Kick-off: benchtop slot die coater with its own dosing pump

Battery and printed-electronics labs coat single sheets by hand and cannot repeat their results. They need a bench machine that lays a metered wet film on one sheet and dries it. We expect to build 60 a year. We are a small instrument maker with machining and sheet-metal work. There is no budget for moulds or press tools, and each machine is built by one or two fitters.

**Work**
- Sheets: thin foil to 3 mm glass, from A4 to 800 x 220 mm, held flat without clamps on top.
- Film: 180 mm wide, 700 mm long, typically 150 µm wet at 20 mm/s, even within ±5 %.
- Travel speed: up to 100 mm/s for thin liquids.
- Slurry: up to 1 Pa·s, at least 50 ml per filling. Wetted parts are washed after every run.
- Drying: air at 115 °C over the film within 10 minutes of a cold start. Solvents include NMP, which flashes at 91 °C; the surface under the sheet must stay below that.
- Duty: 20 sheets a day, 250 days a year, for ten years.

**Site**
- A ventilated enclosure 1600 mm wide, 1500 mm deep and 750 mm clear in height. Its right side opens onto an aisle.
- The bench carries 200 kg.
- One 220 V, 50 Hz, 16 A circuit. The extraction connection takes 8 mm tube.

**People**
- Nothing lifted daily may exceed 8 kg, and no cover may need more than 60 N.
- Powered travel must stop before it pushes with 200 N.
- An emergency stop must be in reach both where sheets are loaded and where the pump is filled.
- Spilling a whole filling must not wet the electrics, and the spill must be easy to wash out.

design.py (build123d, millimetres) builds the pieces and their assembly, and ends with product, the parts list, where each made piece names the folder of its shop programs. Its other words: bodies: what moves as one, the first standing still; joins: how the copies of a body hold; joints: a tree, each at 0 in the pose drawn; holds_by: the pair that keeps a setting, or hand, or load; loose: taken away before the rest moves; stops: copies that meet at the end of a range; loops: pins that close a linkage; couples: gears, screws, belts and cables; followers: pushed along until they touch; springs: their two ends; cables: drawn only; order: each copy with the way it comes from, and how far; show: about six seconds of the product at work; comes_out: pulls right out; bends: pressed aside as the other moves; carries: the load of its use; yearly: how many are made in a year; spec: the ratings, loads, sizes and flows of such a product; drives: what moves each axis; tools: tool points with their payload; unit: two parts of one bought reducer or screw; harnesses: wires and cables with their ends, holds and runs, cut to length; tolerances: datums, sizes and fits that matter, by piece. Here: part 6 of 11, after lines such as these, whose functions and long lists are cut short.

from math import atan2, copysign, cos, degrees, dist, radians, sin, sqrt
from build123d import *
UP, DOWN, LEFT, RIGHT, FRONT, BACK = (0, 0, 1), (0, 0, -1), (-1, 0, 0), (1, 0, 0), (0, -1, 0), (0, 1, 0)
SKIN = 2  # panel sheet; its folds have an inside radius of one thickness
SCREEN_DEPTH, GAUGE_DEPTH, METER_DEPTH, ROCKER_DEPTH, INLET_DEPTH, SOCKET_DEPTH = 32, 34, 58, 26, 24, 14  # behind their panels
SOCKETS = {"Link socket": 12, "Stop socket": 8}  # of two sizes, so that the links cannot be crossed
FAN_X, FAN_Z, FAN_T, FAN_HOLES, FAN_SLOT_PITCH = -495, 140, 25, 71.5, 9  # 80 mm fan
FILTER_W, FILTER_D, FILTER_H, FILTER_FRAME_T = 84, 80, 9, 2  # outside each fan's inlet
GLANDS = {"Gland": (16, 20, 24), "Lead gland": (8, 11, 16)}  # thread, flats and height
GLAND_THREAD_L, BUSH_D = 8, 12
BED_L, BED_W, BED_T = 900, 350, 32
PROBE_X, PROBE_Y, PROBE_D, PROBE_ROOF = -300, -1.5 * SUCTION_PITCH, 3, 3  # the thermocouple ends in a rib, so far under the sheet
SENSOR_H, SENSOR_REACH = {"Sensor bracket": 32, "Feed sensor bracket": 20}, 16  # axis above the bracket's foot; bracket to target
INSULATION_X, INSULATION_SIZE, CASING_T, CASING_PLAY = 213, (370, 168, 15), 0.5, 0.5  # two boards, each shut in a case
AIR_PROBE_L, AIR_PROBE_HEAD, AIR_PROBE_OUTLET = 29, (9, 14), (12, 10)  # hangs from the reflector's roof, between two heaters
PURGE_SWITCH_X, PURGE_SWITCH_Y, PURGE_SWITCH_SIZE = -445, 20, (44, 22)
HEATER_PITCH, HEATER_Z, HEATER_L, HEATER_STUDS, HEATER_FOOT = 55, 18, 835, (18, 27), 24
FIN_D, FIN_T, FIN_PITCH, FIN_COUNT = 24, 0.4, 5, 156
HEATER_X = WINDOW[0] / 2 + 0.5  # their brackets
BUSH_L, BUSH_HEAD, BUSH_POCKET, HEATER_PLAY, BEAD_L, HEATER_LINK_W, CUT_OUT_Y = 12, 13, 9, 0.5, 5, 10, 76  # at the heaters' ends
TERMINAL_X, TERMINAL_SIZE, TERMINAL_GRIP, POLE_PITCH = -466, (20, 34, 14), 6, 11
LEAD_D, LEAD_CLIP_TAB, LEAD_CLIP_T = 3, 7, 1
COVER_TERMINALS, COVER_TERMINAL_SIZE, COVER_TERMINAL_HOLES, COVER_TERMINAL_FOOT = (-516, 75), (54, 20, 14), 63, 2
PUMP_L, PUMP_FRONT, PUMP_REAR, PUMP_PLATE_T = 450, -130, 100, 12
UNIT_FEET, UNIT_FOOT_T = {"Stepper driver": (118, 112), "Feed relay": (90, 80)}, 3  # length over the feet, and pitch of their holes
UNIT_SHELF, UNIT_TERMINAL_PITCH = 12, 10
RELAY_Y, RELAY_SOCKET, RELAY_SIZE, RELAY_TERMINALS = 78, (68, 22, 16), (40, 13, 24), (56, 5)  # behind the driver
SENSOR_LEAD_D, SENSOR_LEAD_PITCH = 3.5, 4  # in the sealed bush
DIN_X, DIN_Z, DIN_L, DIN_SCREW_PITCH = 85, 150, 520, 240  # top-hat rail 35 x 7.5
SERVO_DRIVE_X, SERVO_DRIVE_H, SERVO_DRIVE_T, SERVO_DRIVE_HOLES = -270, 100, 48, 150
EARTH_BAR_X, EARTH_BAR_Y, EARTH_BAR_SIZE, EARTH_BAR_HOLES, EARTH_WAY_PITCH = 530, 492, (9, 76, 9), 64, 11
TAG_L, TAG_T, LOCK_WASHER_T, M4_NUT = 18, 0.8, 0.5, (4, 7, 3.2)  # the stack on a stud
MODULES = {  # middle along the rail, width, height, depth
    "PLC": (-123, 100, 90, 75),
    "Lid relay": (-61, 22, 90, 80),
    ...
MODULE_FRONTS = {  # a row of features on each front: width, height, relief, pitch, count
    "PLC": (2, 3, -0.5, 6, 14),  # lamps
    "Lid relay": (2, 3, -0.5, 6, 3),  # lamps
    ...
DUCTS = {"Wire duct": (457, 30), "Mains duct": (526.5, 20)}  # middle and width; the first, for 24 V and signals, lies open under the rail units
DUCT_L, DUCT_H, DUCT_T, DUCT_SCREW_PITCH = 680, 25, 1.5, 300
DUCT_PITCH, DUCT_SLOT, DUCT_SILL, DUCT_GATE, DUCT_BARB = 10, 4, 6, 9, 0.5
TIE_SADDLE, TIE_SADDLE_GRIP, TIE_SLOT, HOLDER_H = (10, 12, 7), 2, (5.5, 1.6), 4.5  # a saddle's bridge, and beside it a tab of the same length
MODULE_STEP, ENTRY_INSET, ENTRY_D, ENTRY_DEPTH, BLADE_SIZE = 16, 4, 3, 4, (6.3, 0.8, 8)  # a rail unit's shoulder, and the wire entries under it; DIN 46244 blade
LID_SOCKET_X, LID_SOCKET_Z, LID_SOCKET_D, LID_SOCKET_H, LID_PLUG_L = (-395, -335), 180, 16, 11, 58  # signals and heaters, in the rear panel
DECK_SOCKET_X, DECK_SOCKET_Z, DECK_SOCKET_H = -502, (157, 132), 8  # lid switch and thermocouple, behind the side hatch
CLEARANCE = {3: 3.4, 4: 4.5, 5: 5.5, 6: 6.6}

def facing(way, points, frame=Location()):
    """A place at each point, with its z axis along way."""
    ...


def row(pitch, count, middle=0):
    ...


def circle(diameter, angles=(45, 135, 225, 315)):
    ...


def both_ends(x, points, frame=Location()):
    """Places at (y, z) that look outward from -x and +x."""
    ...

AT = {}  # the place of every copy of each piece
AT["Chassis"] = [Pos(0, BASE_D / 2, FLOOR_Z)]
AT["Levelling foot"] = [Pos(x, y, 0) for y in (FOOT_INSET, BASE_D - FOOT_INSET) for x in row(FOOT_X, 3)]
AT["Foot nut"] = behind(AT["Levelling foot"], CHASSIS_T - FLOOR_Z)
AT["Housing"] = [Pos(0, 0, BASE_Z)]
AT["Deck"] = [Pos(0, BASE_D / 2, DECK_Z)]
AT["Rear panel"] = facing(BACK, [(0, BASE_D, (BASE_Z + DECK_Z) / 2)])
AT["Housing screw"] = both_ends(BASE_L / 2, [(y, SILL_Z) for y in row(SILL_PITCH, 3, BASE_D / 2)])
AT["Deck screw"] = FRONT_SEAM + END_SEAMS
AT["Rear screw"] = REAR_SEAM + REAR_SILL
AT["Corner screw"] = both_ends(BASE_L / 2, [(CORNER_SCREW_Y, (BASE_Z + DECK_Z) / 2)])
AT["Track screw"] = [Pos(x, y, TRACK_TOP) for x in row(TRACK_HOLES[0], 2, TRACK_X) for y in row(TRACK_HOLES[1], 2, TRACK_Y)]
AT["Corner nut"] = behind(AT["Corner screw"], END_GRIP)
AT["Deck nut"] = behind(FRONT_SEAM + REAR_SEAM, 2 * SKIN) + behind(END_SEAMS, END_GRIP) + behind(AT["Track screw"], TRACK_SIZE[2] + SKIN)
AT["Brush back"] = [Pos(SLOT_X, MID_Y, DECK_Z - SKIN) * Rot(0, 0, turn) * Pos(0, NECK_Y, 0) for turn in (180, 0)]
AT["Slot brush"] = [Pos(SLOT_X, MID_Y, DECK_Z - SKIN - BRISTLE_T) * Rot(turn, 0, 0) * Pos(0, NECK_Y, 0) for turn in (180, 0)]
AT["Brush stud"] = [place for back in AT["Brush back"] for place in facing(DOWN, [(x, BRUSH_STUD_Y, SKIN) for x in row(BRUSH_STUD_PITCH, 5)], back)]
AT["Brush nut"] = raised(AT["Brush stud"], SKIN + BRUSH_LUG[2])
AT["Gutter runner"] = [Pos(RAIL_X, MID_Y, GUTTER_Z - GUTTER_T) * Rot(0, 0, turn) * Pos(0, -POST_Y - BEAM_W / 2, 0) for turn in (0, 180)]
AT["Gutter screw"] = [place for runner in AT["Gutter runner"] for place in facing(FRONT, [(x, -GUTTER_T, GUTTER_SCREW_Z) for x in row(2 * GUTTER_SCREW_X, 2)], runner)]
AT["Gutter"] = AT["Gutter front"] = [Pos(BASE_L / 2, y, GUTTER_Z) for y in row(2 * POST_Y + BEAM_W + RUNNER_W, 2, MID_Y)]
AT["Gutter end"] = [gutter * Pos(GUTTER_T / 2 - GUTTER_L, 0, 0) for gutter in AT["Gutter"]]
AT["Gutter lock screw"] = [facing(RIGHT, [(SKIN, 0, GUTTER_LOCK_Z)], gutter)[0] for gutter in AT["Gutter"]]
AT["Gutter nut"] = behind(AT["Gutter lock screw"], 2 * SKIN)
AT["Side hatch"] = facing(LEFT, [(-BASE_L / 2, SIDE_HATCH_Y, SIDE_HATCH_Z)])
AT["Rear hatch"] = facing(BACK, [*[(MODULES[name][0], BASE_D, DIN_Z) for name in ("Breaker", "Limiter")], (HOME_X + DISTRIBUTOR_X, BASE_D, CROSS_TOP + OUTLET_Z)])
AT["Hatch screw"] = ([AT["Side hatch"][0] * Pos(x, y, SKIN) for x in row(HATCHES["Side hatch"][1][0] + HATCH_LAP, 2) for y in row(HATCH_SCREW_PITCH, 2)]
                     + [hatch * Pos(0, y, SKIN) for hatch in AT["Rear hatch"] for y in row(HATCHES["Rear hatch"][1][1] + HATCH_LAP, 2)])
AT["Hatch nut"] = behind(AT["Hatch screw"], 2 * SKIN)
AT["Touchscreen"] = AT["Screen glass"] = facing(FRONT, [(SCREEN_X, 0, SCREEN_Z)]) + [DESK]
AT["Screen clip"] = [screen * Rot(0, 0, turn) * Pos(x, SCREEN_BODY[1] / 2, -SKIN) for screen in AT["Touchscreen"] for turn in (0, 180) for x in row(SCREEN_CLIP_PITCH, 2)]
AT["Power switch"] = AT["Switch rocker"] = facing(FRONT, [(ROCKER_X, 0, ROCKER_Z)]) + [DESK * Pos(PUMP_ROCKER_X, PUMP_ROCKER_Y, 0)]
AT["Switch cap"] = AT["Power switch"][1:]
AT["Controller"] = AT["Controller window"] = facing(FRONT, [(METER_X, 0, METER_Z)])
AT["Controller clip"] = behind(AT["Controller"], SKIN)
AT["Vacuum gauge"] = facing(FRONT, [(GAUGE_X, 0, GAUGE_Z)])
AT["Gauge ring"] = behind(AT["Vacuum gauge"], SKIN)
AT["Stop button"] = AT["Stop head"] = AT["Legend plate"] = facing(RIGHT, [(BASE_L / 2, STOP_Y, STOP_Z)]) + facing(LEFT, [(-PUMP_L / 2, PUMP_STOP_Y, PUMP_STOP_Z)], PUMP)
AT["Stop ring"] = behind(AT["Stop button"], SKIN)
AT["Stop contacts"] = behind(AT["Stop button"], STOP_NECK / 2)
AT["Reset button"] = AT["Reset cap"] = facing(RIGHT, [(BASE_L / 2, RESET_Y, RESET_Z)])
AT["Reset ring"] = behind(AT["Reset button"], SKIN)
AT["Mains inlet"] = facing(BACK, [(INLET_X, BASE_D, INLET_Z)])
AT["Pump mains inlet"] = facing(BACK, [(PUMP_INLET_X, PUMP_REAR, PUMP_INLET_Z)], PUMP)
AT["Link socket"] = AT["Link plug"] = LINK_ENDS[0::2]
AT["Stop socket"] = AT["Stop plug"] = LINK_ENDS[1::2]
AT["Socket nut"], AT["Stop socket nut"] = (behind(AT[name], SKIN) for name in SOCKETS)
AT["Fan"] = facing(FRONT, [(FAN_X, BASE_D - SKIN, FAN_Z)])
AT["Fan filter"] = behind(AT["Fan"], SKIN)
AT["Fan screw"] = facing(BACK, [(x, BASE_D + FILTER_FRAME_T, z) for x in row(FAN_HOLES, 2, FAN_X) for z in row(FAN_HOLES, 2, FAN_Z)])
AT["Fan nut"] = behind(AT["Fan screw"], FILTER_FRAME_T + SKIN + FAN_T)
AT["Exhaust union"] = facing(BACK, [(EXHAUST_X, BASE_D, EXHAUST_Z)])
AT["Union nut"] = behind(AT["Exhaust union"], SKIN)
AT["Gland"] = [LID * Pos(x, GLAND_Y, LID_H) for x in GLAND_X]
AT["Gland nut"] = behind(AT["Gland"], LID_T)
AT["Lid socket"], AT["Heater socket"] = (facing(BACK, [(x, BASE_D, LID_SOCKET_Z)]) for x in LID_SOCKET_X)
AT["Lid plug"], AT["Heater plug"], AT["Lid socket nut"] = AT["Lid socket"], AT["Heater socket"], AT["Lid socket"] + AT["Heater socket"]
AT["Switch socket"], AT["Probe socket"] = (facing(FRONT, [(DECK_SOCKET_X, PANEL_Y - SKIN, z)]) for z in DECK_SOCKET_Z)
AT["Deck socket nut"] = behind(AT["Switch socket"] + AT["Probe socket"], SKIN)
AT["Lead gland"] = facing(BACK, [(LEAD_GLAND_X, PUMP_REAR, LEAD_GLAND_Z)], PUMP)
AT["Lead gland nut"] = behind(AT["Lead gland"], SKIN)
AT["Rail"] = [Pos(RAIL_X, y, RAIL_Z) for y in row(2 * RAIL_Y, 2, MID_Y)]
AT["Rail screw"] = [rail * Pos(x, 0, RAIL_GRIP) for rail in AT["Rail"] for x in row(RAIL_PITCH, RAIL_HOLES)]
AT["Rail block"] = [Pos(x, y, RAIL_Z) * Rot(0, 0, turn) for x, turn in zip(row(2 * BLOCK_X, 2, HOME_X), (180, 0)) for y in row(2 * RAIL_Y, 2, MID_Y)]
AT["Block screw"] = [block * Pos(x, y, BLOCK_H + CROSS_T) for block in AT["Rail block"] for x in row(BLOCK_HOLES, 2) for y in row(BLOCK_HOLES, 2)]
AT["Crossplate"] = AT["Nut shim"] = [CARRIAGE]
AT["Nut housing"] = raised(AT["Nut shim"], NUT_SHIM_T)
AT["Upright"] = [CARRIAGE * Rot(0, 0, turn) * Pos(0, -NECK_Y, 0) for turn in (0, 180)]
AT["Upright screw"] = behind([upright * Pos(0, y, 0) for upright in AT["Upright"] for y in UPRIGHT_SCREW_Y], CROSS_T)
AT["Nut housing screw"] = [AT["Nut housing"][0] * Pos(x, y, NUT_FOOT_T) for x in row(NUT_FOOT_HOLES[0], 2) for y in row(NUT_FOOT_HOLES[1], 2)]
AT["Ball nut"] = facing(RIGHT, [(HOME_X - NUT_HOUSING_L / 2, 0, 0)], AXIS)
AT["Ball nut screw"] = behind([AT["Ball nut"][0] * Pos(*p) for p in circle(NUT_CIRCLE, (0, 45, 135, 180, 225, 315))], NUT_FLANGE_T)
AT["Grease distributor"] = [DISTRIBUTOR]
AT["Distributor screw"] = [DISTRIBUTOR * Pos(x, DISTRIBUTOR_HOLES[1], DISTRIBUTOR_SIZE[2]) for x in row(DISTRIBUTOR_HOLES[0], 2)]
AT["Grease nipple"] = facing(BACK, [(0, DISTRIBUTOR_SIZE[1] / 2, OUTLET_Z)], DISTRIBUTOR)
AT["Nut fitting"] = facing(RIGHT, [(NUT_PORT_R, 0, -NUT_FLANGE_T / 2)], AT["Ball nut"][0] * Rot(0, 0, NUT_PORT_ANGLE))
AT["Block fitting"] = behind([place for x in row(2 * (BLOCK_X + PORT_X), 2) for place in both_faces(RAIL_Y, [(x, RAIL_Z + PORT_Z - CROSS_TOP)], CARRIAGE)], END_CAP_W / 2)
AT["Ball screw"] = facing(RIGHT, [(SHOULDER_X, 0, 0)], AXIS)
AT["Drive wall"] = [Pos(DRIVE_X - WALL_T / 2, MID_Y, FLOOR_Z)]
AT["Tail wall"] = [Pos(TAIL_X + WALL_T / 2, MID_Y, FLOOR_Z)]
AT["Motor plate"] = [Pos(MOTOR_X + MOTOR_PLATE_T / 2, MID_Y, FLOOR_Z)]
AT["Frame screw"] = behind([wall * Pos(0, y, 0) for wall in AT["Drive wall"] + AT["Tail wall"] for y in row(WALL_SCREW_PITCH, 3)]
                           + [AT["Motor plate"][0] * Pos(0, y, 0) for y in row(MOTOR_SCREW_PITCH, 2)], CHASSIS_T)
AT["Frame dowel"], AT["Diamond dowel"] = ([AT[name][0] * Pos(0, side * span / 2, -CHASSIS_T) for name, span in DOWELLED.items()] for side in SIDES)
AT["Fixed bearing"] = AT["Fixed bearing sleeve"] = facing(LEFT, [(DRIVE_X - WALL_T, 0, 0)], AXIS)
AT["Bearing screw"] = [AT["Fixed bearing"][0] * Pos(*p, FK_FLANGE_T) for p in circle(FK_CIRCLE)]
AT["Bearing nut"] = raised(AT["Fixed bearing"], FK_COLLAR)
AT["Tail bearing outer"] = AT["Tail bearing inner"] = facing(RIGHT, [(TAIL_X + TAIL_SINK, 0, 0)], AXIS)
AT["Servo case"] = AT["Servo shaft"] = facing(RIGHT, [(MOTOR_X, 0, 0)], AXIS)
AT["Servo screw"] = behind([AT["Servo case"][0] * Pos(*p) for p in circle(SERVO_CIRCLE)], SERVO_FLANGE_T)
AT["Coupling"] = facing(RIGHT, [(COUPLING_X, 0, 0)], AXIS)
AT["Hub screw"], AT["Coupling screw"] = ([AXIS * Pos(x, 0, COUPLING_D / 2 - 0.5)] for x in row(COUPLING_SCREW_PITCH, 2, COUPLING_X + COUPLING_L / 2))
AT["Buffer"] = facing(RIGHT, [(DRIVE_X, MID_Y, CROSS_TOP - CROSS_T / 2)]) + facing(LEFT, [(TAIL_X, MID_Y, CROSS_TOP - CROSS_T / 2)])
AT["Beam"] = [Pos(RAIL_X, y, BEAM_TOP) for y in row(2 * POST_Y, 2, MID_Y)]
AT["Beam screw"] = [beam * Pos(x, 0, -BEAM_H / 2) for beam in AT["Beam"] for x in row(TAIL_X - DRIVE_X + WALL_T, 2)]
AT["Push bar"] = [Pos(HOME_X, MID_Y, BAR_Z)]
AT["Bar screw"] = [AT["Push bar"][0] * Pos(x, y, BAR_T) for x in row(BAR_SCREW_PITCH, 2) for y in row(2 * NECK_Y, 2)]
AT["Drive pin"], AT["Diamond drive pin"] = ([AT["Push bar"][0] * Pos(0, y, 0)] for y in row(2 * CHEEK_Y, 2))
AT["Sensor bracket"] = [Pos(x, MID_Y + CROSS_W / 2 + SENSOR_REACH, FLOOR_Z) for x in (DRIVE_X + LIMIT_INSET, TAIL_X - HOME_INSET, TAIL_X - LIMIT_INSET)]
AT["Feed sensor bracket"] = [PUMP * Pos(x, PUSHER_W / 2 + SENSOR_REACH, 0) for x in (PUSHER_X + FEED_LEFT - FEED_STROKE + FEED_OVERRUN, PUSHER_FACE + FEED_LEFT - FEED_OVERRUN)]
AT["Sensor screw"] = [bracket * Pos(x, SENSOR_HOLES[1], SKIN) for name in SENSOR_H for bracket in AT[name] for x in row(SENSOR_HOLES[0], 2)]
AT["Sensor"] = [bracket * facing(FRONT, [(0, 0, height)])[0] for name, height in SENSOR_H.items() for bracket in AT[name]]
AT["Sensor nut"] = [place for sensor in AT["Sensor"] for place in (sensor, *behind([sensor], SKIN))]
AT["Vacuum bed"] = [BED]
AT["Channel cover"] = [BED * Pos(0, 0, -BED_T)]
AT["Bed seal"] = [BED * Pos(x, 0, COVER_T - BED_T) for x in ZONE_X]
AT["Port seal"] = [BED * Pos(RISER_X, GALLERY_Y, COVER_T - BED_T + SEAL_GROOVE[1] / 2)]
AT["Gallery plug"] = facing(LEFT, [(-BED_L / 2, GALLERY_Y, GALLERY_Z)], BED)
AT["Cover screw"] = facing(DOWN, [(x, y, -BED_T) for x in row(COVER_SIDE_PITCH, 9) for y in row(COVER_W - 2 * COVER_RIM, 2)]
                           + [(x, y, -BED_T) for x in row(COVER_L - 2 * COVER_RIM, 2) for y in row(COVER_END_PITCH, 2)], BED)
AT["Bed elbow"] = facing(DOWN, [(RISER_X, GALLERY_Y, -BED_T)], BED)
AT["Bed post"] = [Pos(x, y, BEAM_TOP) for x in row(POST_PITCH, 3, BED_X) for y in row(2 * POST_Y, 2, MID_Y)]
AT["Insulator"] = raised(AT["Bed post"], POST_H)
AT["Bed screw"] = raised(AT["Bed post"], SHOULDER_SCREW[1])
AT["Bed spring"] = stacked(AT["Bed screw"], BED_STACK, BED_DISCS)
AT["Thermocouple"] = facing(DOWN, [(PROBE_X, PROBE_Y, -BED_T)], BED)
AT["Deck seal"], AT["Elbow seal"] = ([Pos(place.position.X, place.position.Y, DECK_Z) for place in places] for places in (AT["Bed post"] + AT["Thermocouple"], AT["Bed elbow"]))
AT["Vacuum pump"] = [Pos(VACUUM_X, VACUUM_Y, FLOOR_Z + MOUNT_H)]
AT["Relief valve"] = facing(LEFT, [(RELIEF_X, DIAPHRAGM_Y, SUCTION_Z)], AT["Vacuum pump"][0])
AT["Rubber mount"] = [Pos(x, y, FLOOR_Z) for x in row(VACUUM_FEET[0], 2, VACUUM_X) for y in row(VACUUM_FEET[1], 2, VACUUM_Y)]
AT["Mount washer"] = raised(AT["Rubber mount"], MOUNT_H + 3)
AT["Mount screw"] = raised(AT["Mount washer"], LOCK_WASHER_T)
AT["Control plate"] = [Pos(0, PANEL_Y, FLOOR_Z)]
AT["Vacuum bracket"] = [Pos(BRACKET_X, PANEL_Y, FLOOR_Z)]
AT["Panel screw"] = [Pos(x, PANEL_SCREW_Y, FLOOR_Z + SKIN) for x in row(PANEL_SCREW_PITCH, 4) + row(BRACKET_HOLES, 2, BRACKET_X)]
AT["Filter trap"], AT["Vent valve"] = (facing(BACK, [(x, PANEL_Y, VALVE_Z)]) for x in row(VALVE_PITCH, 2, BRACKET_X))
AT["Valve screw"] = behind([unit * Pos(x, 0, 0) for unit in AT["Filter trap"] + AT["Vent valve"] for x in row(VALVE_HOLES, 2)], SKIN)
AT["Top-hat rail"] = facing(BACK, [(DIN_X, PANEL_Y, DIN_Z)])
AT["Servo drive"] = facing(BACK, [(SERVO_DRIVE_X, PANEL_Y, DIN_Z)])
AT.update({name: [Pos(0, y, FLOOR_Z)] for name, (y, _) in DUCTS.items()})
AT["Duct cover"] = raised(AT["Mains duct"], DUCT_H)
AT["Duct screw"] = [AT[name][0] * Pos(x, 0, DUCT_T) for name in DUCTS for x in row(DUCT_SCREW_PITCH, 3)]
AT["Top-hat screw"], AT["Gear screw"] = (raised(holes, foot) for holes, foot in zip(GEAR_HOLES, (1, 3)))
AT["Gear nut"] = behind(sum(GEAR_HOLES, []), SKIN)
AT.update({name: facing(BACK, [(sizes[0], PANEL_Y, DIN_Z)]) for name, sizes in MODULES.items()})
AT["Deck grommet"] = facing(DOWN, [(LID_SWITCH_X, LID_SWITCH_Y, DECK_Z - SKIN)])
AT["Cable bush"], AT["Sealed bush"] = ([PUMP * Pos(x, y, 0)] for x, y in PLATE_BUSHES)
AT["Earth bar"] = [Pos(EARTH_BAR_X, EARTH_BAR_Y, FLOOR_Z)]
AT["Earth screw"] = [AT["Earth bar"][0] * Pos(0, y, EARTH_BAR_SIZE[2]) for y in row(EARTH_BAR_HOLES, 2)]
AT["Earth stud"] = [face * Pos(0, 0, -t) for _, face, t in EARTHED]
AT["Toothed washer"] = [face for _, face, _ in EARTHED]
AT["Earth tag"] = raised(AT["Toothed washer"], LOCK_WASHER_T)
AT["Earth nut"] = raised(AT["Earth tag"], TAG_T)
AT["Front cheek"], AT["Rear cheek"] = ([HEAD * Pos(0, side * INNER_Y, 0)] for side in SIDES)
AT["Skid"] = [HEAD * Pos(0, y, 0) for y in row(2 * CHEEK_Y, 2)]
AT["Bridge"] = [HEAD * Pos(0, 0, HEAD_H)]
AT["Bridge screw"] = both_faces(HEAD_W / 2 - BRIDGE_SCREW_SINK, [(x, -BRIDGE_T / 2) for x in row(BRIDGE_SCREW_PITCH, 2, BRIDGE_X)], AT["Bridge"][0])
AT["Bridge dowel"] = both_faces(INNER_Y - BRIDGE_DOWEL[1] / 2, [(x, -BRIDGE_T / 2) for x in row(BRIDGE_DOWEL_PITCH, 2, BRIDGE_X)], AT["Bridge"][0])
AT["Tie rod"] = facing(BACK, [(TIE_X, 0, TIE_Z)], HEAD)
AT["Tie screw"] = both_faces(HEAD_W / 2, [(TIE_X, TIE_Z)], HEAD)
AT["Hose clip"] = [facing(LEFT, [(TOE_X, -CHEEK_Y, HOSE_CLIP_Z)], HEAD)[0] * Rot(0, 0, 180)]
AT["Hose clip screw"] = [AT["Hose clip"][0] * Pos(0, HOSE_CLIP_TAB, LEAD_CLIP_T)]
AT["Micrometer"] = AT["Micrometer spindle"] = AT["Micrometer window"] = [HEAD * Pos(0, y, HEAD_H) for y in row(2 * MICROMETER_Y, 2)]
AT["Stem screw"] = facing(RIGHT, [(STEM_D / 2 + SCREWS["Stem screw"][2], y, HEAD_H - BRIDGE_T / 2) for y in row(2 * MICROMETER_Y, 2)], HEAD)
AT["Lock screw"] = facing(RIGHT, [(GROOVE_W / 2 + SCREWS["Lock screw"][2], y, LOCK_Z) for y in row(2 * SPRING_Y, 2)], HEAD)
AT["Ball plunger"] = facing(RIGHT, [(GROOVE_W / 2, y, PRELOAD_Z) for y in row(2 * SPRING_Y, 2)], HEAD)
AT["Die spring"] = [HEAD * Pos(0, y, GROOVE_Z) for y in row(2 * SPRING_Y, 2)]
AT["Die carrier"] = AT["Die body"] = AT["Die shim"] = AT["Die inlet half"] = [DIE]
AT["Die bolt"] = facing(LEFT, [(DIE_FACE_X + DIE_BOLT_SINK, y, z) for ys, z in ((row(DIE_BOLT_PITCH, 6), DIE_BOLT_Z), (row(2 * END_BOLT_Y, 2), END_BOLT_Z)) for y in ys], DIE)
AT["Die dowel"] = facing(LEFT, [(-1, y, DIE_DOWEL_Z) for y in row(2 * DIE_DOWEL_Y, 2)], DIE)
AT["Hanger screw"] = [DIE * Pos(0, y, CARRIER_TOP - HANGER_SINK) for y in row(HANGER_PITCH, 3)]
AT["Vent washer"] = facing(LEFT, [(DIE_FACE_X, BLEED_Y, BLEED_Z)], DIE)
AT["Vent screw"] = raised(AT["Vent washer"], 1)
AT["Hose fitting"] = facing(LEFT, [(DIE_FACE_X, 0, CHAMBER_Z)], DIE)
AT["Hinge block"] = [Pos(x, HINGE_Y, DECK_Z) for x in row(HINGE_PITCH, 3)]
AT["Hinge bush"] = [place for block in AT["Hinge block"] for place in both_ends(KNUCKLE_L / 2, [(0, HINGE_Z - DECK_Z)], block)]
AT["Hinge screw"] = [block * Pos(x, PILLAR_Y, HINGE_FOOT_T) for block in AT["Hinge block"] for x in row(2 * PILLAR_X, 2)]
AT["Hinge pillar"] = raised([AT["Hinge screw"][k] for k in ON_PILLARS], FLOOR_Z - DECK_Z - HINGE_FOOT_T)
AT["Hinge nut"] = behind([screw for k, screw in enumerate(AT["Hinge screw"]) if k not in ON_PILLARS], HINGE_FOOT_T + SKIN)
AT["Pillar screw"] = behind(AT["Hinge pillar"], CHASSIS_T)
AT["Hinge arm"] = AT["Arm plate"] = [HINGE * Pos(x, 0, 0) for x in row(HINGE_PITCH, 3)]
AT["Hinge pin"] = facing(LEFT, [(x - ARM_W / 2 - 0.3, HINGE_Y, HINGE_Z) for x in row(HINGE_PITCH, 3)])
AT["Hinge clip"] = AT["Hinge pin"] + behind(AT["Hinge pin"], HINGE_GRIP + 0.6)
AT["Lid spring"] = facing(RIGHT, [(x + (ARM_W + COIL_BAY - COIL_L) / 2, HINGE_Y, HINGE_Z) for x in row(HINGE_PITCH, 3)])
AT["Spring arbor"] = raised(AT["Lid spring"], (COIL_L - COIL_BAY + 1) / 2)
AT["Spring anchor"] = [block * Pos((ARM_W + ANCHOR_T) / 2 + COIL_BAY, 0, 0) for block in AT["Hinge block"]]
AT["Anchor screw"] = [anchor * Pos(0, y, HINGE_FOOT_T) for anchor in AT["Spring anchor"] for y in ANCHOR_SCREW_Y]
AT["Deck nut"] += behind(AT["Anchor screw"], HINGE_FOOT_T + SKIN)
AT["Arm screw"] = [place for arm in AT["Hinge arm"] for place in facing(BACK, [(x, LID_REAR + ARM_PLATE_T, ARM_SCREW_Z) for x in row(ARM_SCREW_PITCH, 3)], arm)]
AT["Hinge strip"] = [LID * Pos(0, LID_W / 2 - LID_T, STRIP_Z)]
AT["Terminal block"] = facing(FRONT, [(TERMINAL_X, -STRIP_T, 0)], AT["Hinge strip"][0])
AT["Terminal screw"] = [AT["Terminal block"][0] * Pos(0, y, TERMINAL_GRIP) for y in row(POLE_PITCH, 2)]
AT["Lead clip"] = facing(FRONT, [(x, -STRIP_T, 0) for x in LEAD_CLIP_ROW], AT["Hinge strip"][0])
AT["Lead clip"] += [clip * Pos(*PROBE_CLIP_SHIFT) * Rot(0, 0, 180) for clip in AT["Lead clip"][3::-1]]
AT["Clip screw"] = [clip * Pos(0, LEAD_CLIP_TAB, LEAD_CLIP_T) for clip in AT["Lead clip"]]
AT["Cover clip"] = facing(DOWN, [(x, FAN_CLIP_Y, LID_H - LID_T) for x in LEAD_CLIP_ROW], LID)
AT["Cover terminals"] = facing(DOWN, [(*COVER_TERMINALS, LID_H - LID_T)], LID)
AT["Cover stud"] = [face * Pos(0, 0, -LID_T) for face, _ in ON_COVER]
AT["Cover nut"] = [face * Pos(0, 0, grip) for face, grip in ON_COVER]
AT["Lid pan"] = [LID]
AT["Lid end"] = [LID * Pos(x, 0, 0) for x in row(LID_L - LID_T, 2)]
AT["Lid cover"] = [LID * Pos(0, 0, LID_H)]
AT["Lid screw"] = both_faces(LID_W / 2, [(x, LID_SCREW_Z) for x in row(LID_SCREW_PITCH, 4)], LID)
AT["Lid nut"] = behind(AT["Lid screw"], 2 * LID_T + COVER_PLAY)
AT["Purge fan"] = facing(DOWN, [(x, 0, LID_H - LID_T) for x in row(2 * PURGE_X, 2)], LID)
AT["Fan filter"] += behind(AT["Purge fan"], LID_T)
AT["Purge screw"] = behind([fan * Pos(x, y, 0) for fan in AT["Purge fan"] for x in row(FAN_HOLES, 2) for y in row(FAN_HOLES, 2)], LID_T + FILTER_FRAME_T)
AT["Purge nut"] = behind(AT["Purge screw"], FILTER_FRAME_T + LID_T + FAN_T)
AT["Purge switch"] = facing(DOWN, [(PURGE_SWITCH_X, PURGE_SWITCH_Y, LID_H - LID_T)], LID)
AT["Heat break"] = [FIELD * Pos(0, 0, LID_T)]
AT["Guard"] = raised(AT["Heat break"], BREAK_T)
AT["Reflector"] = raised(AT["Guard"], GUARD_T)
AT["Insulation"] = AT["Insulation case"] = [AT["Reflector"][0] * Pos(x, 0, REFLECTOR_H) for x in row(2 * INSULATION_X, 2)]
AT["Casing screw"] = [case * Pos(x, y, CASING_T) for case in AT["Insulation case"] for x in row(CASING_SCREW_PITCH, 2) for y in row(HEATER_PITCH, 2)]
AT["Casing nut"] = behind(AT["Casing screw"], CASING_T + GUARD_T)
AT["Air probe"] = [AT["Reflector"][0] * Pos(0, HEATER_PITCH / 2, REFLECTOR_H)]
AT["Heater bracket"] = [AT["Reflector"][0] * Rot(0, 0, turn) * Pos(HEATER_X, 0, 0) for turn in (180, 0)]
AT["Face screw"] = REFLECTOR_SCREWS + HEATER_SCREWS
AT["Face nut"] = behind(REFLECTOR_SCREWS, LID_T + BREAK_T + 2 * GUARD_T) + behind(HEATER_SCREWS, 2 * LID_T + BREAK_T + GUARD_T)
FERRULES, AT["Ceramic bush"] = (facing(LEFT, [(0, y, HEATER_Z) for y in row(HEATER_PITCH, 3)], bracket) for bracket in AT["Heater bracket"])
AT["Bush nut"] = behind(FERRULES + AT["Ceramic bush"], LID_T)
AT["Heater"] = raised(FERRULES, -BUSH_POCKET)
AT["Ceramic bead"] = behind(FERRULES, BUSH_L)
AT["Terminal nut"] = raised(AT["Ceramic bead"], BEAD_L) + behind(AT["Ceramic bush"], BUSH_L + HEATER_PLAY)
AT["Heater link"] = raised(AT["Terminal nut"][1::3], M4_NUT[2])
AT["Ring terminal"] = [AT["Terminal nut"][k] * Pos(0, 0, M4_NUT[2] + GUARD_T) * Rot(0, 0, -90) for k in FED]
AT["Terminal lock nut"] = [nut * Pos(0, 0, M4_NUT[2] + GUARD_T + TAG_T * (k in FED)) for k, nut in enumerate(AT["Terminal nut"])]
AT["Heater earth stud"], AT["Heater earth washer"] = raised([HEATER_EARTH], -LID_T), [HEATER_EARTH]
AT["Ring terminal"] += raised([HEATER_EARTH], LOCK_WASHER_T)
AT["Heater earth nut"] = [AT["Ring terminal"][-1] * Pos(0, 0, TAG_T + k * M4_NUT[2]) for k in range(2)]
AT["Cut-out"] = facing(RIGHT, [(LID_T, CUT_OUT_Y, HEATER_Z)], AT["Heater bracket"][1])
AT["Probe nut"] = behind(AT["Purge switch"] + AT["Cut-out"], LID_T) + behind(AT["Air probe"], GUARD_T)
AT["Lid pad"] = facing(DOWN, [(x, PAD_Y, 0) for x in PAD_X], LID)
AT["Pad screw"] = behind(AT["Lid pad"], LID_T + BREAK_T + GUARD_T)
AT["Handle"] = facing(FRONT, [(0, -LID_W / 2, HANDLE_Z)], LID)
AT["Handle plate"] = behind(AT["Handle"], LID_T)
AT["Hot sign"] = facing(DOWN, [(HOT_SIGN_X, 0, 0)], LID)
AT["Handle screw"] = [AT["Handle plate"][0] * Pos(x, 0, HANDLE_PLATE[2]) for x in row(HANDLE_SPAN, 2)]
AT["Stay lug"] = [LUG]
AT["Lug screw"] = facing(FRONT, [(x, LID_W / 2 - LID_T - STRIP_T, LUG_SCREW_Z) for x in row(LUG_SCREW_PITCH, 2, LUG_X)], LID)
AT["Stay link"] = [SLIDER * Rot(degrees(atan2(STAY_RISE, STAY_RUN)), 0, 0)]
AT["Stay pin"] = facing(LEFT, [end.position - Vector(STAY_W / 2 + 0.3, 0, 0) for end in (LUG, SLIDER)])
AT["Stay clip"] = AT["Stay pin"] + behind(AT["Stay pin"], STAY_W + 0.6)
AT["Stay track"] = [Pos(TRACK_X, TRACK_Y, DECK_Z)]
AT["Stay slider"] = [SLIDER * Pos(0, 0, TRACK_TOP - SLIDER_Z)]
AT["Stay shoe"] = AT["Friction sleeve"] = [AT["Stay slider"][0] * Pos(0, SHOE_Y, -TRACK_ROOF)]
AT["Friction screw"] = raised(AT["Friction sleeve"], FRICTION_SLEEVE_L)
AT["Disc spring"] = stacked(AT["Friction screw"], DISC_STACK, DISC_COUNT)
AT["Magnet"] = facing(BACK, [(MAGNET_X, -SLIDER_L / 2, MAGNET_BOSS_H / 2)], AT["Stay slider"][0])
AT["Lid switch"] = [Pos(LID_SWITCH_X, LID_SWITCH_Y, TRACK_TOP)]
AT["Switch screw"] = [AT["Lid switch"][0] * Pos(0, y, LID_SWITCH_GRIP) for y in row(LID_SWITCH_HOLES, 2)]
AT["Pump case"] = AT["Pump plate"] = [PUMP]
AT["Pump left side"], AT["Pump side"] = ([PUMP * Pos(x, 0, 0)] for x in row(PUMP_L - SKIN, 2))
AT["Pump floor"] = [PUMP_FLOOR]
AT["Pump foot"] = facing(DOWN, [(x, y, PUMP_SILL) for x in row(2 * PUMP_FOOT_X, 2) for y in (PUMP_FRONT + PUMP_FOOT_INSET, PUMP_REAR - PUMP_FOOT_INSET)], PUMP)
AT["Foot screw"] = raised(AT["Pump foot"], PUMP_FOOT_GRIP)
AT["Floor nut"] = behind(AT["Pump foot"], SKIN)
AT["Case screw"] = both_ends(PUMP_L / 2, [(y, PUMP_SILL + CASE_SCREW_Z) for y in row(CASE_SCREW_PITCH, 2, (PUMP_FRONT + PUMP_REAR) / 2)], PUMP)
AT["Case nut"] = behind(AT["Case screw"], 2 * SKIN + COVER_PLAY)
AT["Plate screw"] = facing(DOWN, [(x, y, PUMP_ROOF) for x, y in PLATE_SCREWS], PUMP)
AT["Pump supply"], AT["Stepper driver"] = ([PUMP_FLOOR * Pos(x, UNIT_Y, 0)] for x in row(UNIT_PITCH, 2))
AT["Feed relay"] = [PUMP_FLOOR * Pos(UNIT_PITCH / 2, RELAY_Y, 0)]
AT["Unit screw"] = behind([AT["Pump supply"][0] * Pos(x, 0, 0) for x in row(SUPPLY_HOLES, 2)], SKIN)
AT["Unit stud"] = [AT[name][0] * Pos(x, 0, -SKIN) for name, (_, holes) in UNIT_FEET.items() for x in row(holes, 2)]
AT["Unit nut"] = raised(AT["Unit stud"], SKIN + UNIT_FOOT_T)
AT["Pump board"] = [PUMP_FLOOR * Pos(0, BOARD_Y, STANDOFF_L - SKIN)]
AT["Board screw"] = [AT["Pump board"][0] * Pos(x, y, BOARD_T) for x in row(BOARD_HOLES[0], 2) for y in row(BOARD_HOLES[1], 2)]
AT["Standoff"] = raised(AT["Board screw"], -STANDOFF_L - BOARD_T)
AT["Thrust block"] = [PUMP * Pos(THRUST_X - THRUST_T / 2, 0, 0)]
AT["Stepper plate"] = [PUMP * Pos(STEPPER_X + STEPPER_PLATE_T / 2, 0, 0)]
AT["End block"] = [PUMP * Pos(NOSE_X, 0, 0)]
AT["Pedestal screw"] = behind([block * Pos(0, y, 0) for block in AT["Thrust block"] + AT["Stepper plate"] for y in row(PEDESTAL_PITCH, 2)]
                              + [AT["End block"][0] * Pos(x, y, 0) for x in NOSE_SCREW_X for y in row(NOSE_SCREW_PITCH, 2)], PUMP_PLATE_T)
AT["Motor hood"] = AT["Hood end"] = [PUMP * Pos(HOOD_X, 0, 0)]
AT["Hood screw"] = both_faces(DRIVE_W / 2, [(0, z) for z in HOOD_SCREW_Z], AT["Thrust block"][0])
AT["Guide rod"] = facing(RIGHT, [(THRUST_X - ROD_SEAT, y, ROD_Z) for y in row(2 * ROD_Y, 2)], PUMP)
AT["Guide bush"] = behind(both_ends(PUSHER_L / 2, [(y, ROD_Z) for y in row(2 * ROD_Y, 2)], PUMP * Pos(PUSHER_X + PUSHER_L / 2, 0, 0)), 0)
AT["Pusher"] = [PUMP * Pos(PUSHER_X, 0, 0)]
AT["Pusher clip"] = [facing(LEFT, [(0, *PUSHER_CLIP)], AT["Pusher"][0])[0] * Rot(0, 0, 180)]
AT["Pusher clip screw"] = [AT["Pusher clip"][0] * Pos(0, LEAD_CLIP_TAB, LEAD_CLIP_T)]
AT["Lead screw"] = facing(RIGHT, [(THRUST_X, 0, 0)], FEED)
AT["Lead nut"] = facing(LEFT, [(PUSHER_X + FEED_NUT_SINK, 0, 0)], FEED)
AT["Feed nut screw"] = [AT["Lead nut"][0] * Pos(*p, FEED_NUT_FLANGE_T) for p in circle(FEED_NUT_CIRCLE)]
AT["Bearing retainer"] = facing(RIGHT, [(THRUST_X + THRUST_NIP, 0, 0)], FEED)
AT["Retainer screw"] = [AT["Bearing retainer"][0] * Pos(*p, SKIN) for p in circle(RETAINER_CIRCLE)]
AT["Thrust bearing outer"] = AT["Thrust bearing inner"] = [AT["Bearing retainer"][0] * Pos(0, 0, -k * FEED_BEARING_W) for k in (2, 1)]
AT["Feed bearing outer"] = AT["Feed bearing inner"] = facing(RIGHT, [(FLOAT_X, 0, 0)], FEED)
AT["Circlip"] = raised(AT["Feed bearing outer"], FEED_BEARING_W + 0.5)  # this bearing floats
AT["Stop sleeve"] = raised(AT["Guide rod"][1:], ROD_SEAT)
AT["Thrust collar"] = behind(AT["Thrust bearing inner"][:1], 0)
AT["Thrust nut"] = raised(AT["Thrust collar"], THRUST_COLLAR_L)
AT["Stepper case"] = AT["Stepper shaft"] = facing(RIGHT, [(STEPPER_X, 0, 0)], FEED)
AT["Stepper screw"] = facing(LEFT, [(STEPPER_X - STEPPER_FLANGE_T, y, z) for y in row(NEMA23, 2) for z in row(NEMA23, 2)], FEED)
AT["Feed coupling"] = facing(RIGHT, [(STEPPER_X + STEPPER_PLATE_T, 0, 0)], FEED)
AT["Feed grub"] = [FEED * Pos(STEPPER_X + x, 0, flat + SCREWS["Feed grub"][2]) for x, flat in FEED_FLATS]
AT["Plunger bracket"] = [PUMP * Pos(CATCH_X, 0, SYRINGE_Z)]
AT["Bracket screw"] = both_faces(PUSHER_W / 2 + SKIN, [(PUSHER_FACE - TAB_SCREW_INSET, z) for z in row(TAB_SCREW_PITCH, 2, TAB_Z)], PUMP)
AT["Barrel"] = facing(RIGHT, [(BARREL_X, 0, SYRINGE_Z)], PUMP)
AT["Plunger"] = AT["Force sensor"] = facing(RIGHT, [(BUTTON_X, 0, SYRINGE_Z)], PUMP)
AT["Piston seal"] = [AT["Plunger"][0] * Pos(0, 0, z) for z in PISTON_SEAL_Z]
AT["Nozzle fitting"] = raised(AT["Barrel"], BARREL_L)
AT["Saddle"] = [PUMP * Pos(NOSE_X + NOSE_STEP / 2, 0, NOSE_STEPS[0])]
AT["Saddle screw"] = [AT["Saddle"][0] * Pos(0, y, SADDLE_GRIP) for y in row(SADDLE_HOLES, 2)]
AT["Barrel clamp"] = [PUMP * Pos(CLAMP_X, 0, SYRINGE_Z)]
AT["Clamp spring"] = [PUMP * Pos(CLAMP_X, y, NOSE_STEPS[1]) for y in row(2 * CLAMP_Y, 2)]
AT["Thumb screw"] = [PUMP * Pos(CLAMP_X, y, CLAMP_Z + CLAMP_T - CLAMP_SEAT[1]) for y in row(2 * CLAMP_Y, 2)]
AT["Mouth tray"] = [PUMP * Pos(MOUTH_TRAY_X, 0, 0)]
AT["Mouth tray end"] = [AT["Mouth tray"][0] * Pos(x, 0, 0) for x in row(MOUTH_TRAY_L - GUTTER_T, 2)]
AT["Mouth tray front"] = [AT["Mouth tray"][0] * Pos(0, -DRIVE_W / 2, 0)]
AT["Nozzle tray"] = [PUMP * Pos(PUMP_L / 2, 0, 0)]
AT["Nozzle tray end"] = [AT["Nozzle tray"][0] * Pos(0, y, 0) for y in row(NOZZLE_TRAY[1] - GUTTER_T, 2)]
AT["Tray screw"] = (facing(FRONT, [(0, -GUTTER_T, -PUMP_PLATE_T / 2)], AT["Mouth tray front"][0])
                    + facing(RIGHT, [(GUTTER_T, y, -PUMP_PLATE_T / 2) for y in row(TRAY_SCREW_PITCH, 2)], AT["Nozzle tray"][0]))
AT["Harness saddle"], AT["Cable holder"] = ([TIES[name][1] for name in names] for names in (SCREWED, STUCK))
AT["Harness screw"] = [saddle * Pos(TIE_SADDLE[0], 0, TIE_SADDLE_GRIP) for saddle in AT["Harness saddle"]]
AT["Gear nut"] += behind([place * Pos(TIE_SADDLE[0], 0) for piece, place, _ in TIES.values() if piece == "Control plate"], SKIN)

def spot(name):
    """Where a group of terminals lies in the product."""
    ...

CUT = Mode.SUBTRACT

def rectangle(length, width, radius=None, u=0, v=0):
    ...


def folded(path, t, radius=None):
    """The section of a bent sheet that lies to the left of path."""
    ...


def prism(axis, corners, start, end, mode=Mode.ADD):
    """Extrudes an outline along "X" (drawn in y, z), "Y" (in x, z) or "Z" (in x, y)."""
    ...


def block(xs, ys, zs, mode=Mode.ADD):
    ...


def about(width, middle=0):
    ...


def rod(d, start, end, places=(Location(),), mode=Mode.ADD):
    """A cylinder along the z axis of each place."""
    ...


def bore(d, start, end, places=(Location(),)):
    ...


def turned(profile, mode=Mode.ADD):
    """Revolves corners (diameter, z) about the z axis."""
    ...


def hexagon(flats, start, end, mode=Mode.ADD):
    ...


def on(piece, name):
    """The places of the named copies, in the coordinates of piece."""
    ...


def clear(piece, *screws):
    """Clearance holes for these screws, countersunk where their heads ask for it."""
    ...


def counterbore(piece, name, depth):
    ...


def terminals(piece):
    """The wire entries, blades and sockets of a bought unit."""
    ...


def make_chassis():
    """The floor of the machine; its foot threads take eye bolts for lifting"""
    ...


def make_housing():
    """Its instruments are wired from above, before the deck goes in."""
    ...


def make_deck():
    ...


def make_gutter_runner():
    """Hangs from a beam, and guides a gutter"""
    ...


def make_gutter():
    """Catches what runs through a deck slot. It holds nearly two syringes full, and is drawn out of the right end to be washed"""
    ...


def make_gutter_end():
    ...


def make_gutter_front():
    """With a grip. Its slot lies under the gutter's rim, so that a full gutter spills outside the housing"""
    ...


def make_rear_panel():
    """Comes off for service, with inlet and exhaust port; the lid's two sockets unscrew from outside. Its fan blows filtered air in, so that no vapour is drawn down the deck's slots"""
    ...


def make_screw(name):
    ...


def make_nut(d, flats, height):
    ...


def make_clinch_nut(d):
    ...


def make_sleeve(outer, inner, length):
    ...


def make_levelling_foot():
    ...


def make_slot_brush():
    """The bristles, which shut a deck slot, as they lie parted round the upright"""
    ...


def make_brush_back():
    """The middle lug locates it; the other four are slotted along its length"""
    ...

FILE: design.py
def make_gland(piece, cable):
    """Tightened on its cable."""
    d, flats, height = GLANDS[piece]
    with BuildPart() as gland:
        turned([(0, -GLAND_THREAD_L), (d, -GLAND_THREAD_L), (d, 0), (d - 1, 0), (d - 1, 6), (flats, 6), (flats, 0.75 * height), (0.7 * flats, height), (0, height)])
        hexagon(flats, 0, 4)
        bore(cable, -GLAND_THREAD_L, height)
    return gland.part


SIGNAL_POLES = (0.8, [Pos(*p) for p in [(0, 0), *circle(5.5, row(48, 7, 180))]])  # IEC 61076-2-101, M12 A-coded with eight poles
POWER_POLES = (1.5, [Pos(*p) for p in circle(5, (90, 180, 270))])  # IEC 61076-2-111, M12 S-coded, two poles and earth
PROBE_POLES = [Pos(*p) for p in circle(3.4, (0, 90, 180))]  # IEC 61076-2-104, M8 with three poles


def make_lid_socket(pin, poles):
    """Female, so that nothing live can be touched. It goes in from behind, with its wires on."""
    with BuildPart() as socket:
        rod(LID_SOCKET_D, -SKIN, LID_SOCKET_H)
        hexagon(19, -SKIN - 4, -SKIN)
        rod(12, -SOCKET_DEPTH, 0)
        turned([(8, 3), (12, 3), (12, LID_SOCKET_H), (8, LID_SOCKET_H)], CUT)
        bore(pin, 3, LID_SOCKET_H, poles)
    return socket.part


def make_lid_plug(pin, poles):
    """Moulded on its cable, with a bend relief; its knurled sleeve screws into the socket."""
    with BuildPart() as plug:
        turned([(0, LID_SOCKET_H), (8.2, LID_SOCKET_H), (8.2, 4), (12, 4), (12, 12), (16, 12), (16, 22), (15, 22), (15, 40, 2), (10, LID_PLUG_L), (0, LID_PLUG_L)])
        rod(pin, 5, LID_SOCKET_H, poles)
    return plug.part


def make_deck_socket(poles):
    with BuildPart() as socket:
        rod(SOCKETS["Stop socket"], -SOCKET_DEPTH, 0)
        hexagon(12, 0, DECK_SOCKET_H)
        turned([(5.5, 1), (8, 1), (8, DECK_SOCKET_H), (5.5, DECK_SOCKET_H)], CUT)
        bore(1, 1, DECK_SOCKET_H, poles)
    return socket.part


def make_fan():
    with BuildPart() as fan:
        prism("Z", rectangle(80, 80, 4), 0, FAN_T)
        bore(76, 0, FAN_T)
        rod(34, 1, FAN_T)
        with Locations((0, 0, FAN_T - 1.5)), PolarLocations(27, 4):
            Box(24, 4, 3)
        with Locations((0, 0, 11)), PolarLocations(25, 7):  # blades
            Box(22, 20, 1.2, rotation=(45, 0, 0))
        clear("Fan", "Fan screw")
    return fan.part


def make_fan_filter():
    """A frame under the fan's screws, and a spoked cover that snaps off to change the mat."""
    with BuildPart() as unit:
        prism("Z", rectangle(FILTER_W, FILTER_W, 5), 0, FILTER_FRAME_T)
        rod(FILTER_D, 0, FILTER_H)
        bore(FILTER_D - 6, FILTER_H - 2, FILTER_H)
        with Locations((0, 0, FILTER_H - 1)), PolarLocations(0, 3):
            Box(FILTER_D - 3, 3, 2)
        clear("Fan filter", "Fan screw")
    return unit.part


def make_top_hat_rail():
    with BuildPart() as rail:
        prism("X", folded([(-17.5, 6.5), (-13.5, 6.5), (-13.5, 0), (13.5, 0), (13.5, 6.5), (17.5, 6.5)], 1, 0.5), *about(DIN_L))
        clear("Top-hat rail", "Top-hat screw")
    return rail.part


def make_module(name):
    """A unit that snaps on the top-hat rail, with a row of terminals on each shoulder."""
    _, width, height, depth = MODULES[name]
    *feature, relief, pitch, count = MODULE_FRONTS[name]
    half = [(17.55, 7.5), (17.55, 6.5), (17, 6.5), (17.55, 4), (height / 2, 4), (height / 2, depth - MODULE_STEP), (height / 4, depth - MODULE_STEP), (height / 4, depth)]
    with BuildPart() as module:
        prism("X", half + [(-y, z) for y, z in half[::-1]], *about(width))
        with Locations((0, 0, depth - MODULE_STEP)), GridLocations(8, 0.75 * height, width // 8, 2):
            Hole(2, 3)
        with BuildSketch(Plane.XY.offset(depth)):
            with GridLocations(pitch, 0, count, 1):
                Rectangle(*feature)
        extrude(amount=relief, mode=Mode.ADD if relief > 0 else CUT)
        terminals(name)
    return module.part


def make_servo_drive():
    """Its fins lie along the fan's draught."""
    with BuildPart() as drive:
        block(about(160), about(SERVO_DRIVE_H), (0, 3))
        block(about(138), about(SERVO_DRIVE_H), (3, SERVO_DRIVE_T))
        with Locations((0, 14, SERVO_DRIVE_T)), GridLocations(0, 9, 1, 7):  # heat sink
            Box(138, 5, 16, mode=CUT)
        terminals("Servo drive")
        clear("Servo drive", "Gear screw")
    return drive.part

def make_wire_duct(piece, ends, side):
    """Slotted, with a groove for a cover; on one side, fingers are broken out where the wires of these ends come in."""
    width, slot_h = DUCTS[piece][1], DUCT_H - DUCT_SILL
    gates = [x for x in row(DUCT_PITCH, DUCT_L // DUCT_PITCH - 1) if any(abs(x - spot(name).position.X) < DUCT_GATE for name in ends)]
    with BuildPart() as duct:
        block(about(DUCT_L), about(width), (0, DUCT_H))
        block(about(DUCT_L), about(width - 2 * DUCT_T), (DUCT_T, DUCT_H), CUT)
        for y in about(width):
            block(about(DUCT_L), about(2 * DUCT_BARB, y), (DUCT_H - 4, DUCT_H - 2), CUT)
        with Locations((0, 0, DUCT_H - slot_h / 2)):
            with GridLocations(DUCT_PITCH, 0, DUCT_L // DUCT_PITCH, 1):
                Box(DUCT_SLOT, width, slot_h, mode=CUT)
            with Locations(*[(x, side * width / 2) for x in gates]):
                Box(DUCT_PITCH, 4 * DUCT_T, slot_h, mode=CUT)
        clear(piece, "Duct screw")
    return duct.part


def make_duct_cover():
    edge = DUCTS["Mains duct"][1] / 2
    half = [(edge, 0), (edge, -2), (edge - DUCT_BARB, -2), (edge, -4), (edge + 1, -4), (edge + 1, DUCT_T)]
    with BuildPart() as cover:
        prism("X", half + [(-y, z) for y, z in half[::-1]], *about(DUCT_L))
    return cover.part


def unit_feet(piece, width):
    length, holes = UNIT_FEET[piece]
    block(about(length), about(width), (0, UNIT_FOOT_T))
    bore(CLEARANCE[4], 0, UNIT_FOOT_T, [Pos(x, 0) for x in row(holes, 2)])


def make_floor_unit(piece, length, width, height):
    """A case with a slotted top: the driver has feet and three sockets, the supply seven terminals on a shelf at the rear."""
    with BuildPart() as unit:
        block(about(length), about(width), (0, height))
        with Locations((0, -UNIT_SHELF / 2, height)), GridLocations(9, 0, length // 10, 1):
            Box(4, width - 2 * UNIT_SHELF, 6, mode=CUT)
        if piece in UNIT_FEET:
            unit_feet(piece, width)
            terminals(piece)
        else:
            block(about(length - 20), (width / 2 - UNIT_SHELF, width / 2), (height / 2, height), CUT)
            with Locations((0, (width - UNIT_SHELF) / 2, height / 2)), GridLocations(UNIT_TERMINAL_PITCH, 0, 8, 1):  # barriers
                Box(1.2, UNIT_SHELF, 14)
            bore(3, -8, 0, on(piece, "Unit screw"))
    return unit.part


def make_feed_relay():
    """In its socket, with the terminals of coil and contacts at the ends."""
    length, width, height = RELAY_SOCKET
    with BuildPart() as relay:
        prism("Z", rectangle(length, width, 2), 0, height)
        prism("Z", rectangle(*RELAY_SIZE[:2], 1), height, height + RELAY_SIZE[2])
        with Locations((0, 0, height)), GridLocations(*RELAY_TERMINALS, 2, 4):
            Hole(2, 3)
        unit_feet("Feed relay", width / 2)
        terminals("Feed relay")
    return relay.part


def make_cable_bush(grip):
    with BuildPart() as bush:
        turned([(9, -grip - 4), (BUSH_D - 1, -grip - 4), (BUSH_D + 0.8, -grip), (BUSH_D, -grip), (BUSH_D, 0), (14, 0), (14, 1.5), (9, 1.5)])
        block(about(1.5), about(14), (-grip - 4, 0), CUT)
    return bush.part


def make_sealed_bush():
    """Closed by a skin that grips two sensor leads, so that no spill runs into the pump's case."""
    grip = PUMP_PLATE_T
    with BuildPart() as bush:
        turned([(9, -grip - 4), (BUSH_D - 1, -grip - 4), (BUSH_D + 0.8, -grip), (BUSH_D, -grip), (BUSH_D, 0), (14, 0), (14, 1.5), (0, 1.5), (0, 0), (9, 0)])
        bore(SENSOR_LEAD_D, 0, 1.5, [Pos(x, 0) for x in row(SENSOR_LEAD_PITCH, 2)])
    return bush.part


def make_harness_saddle():
    """The tie passes under its bridge, which keeps the bundle over the screw's head."""
    length, width, height = TIE_SADDLE
    with BuildPart() as saddle:
        prism("Z", rectangle(length, width, 1), 0, height)
        block((0, 1.5 * length), about(width), (0, TIE_SADDLE_GRIP))
        block(about(TIE_SLOT[0]), about(width), (height - 2 - TIE_SLOT[1], height - 2), CUT)
        bore(CLEARANCE[4], 0, TIE_SADDLE_GRIP, [Pos(length, 0)])
    return saddle.part


def make_ring_tag():
    with BuildPart() as tag:
        rod(9, 0, TAG_T)
        block((0, 10), about(4), (0, TAG_T))
        block((10, TAG_L), about(4), (0, 4))
        bore(4.3, 0, TAG_T)
    return tag.part


def make_earth_bar():
    """Five ways, each under a pinch screw."""
    width, length, height = EARTH_BAR_SIZE
    ways = [(0, y, height / 2) for y in row(EARTH_WAY_PITCH, 5)]
    with BuildPart() as bar:
        block(about(width), about(length), (0, height))
        rod(6, 0, height, facing(UP, ways))
        block(about(1), about(length), about(3, 1.5 * height), CUT)
        bore(LEAD_D, *about(width), facing(RIGHT, ways))
        clear("Earth bar", "Earth screw")
    return bar.part


def make_terminal_block():
    """Live, neutral and earth."""
    length, width, height = TERMINAL_SIZE
    with BuildPart() as strip:
        prism("Z", rectangle(length, width, 2), 0, height)
        bore(LEAD_D, -6, 0, both_ends(length / 2, [(y, height / 2) for y in row(POLE_PITCH, 3)]))
        with Locations((0, 0, height)), GridLocations(12, POLE_PITCH, 2, 3):
            Hole(2.25, 3)
        counterbore("Terminal block", "Terminal screw", height - TERMINAL_GRIP)
    return strip.part


def make_cover_terminals():
    """Ten push-in ways: one row takes the lid's signal cable, the other the leads of fans, purge switch and air probe."""
    length, width, height = COVER_TERMINAL_SIZE
    with BuildPart() as strip:
        prism("Z", rectangle(length, width, 2), 0, height)
        prism("Z", rectangle(COVER_TERMINAL_HOLES + 9, width / 2, 2), 0, COVER_TERMINAL_FOOT)
        bore(CLEARANCE[3], 0, COVER_TERMINAL_FOOT, [Pos(x, 0) for x in row(COVER_TERMINAL_HOLES, 2)])
        terminals("Cover terminals")
    return strip.part


def make_p_clip(piece, screw, d, tab):
    eye = facing(RIGHT, [(0, 0, d / 2 + LEAD_CLIP_T)])
    with BuildPart() as clip:
        rod(d + 2 * LEAD_CLIP_T, *about(8), eye)
        block(about(8), (0, tab + 4), (0, LEAD_CLIP_T))
        bore(d, *about(8), eye)
        clear(piece, screw)
    return clip.part


def make_heater():
    """Held and earthed by the ferrule that is brazed on its left end. The right end slides in its bush, with 14 of room for 5.7 of growth, or 8.6 without air."""
    fins = [corner for near, far in (about(FIN_T, z) for z in row(FIN_PITCH, FIN_COUNT, HEATER_X + BUSH_POCKET)) for corner in ((8, near), (FIN_D, near), (FIN_D, far), (8, far))]
    with BuildPart() as heater:
        turned([(0, 0), (8, 0), *fins, (8, HEATER_L), (0, HEATER_L)])
        rod(12, BUSH_POCKET - BUSH_L, BUSH_POCKET)
        hexagon(17, BUSH_POCKET, BUSH_POCKET + 4)
        rod(4, -HEATER_STUDS[0], HEATER_L + HEATER_STUDS[1])
    return heater.part


def make_ceramic_bush():
    with BuildPart() as bush:
        turned([(4.3, -BUSH_L), (12, -BUSH_L), (12, 0), (18, 0), (18, BUSH_HEAD), (8.3, BUSH_HEAD), (8.3, -BUSH_POCKET), (4.3, -BUSH_POCKET)])
    return bush.part


def make_thermocouple():
    with BuildPart() as probe:
        turned([(0, PROBE_ROOF - BED_T), (PROBE_D, PROBE_ROOF - BED_T + 1), (PROBE_D, -8), (6, -8), (6, 14), (0, 14)])
        hexagon(10, 0, 5)
    return probe.part


def make_air_probe():
    """Its bright tip reads the air that leaves by the guard."""
    (head, top), (reach, height) = AIR_PROBE_HEAD, AIR_PROBE_OUTLET
    with BuildPart() as probe:
        turned([(0, -AIR_PROBE_L), (PROBE_D, 1 - AIR_PROBE_L), (PROBE_D, -8), (6, -8), (6, 0), (head, 0), (head, top), (0, top)])
        hexagon(10, 0, 5)
        rod(5, 0, reach, facing(BACK, [(0, 0, height)]))
    return probe.part


def make_cut_out():
    with BuildPart() as switch:
        turned([(0, -7), (6, -7), (6, 0), (16, 0), (16, 12), (0, 12)])
        terminals("Cut-out")
    return switch.part


def make_purge_switch():
    """Closes while the fans hold the lid above the room's pressure, which it takes through its hollow stud."""
    d, height = PURGE_SWITCH_SIZE
    with BuildPart() as switch:
        turned([(0, 0), (2, 0), (2, -7), (6, -7), (6, 0), (d, 0), (d, height, 3), (0, height)])
        terminals("Purge switch")
    return switch.part


def make_insulation():
    with BuildPart() as board:
        Box(*INSULATION_SIZE, align=(Align.CENTER, Align.CENTER, Align.MIN))
    return board.part


def make_lid_switch():
    with BuildPart() as switch:
        prism("Z", rectangle(14, 36, 2), 0, 20)
        counterbore("Lid switch", "Switch screw", 6)
    return switch.part


def make_sensor():
    with BuildPart() as sensor:
        rod(8, *about(2 * (SENSOR_REACH - 1)))
    return sensor.part

# ---------------------------------------------------------------- assembly
def placed(name, piece):
    return [place * piece for place in AT[name]]


def screws(name):
    return placed(name, make_screw(name))


if __name__ == "__main__":
    assembly = Compound(children=[
        *placed("Chassis", make_chassis()),  # Chassis
        *placed("Levelling foot", make_levelling_foot()),  # Levelling foot
        *placed("Foot nut", make_nut(12, 18, 10.8)),  # Foot nut
        *placed("Housing", make_housing()),  # Housing
        *placed("Deck", make_deck()),  # Deck
        *placed("Rear panel", make_rear_panel()),  # Rear panel
        *screws("Housing screw"),  # Housing screw
        *screws("Deck screw"),  # Deck screw
        *screws("Rear screw"),  # Rear screw
        *screws("Track screw"),  # Track screw
        *screws("Corner screw"),  # Corner screw
        *placed("Corner nut", make_clinch_nut(4)),  # Corner nut
        *placed("Deck nut", make_clinch_nut(4)),  # Deck nut
        *placed("Slot brush", make_slot_brush()),  # Slot brush
        *placed("Brush back", make_brush_back()),  # Brush back
        *placed("Brush stud", make_sleeve(3, 0, 8)),  # Brush stud
        *placed("Brush nut", make_nut(3, 5.5, 2.4)),  # Brush nut
        *placed("Gutter runner", make_gutter_runner()),  # Gutter runner
        *placed("Gutter", make_gutter()),  # Gutter
        *placed("Gutter end", make_gutter_end()),  # Gutter end
        *placed("Gutter front", make_gutter_front()),  # Gutter front
        *screws("Gutter lock screw"),  # Gutter lock screw
        *placed("Gutter nut", make_clinch_nut(4)),  # Gutter nut
        *screws("Gutter screw"),  # Gutter screw
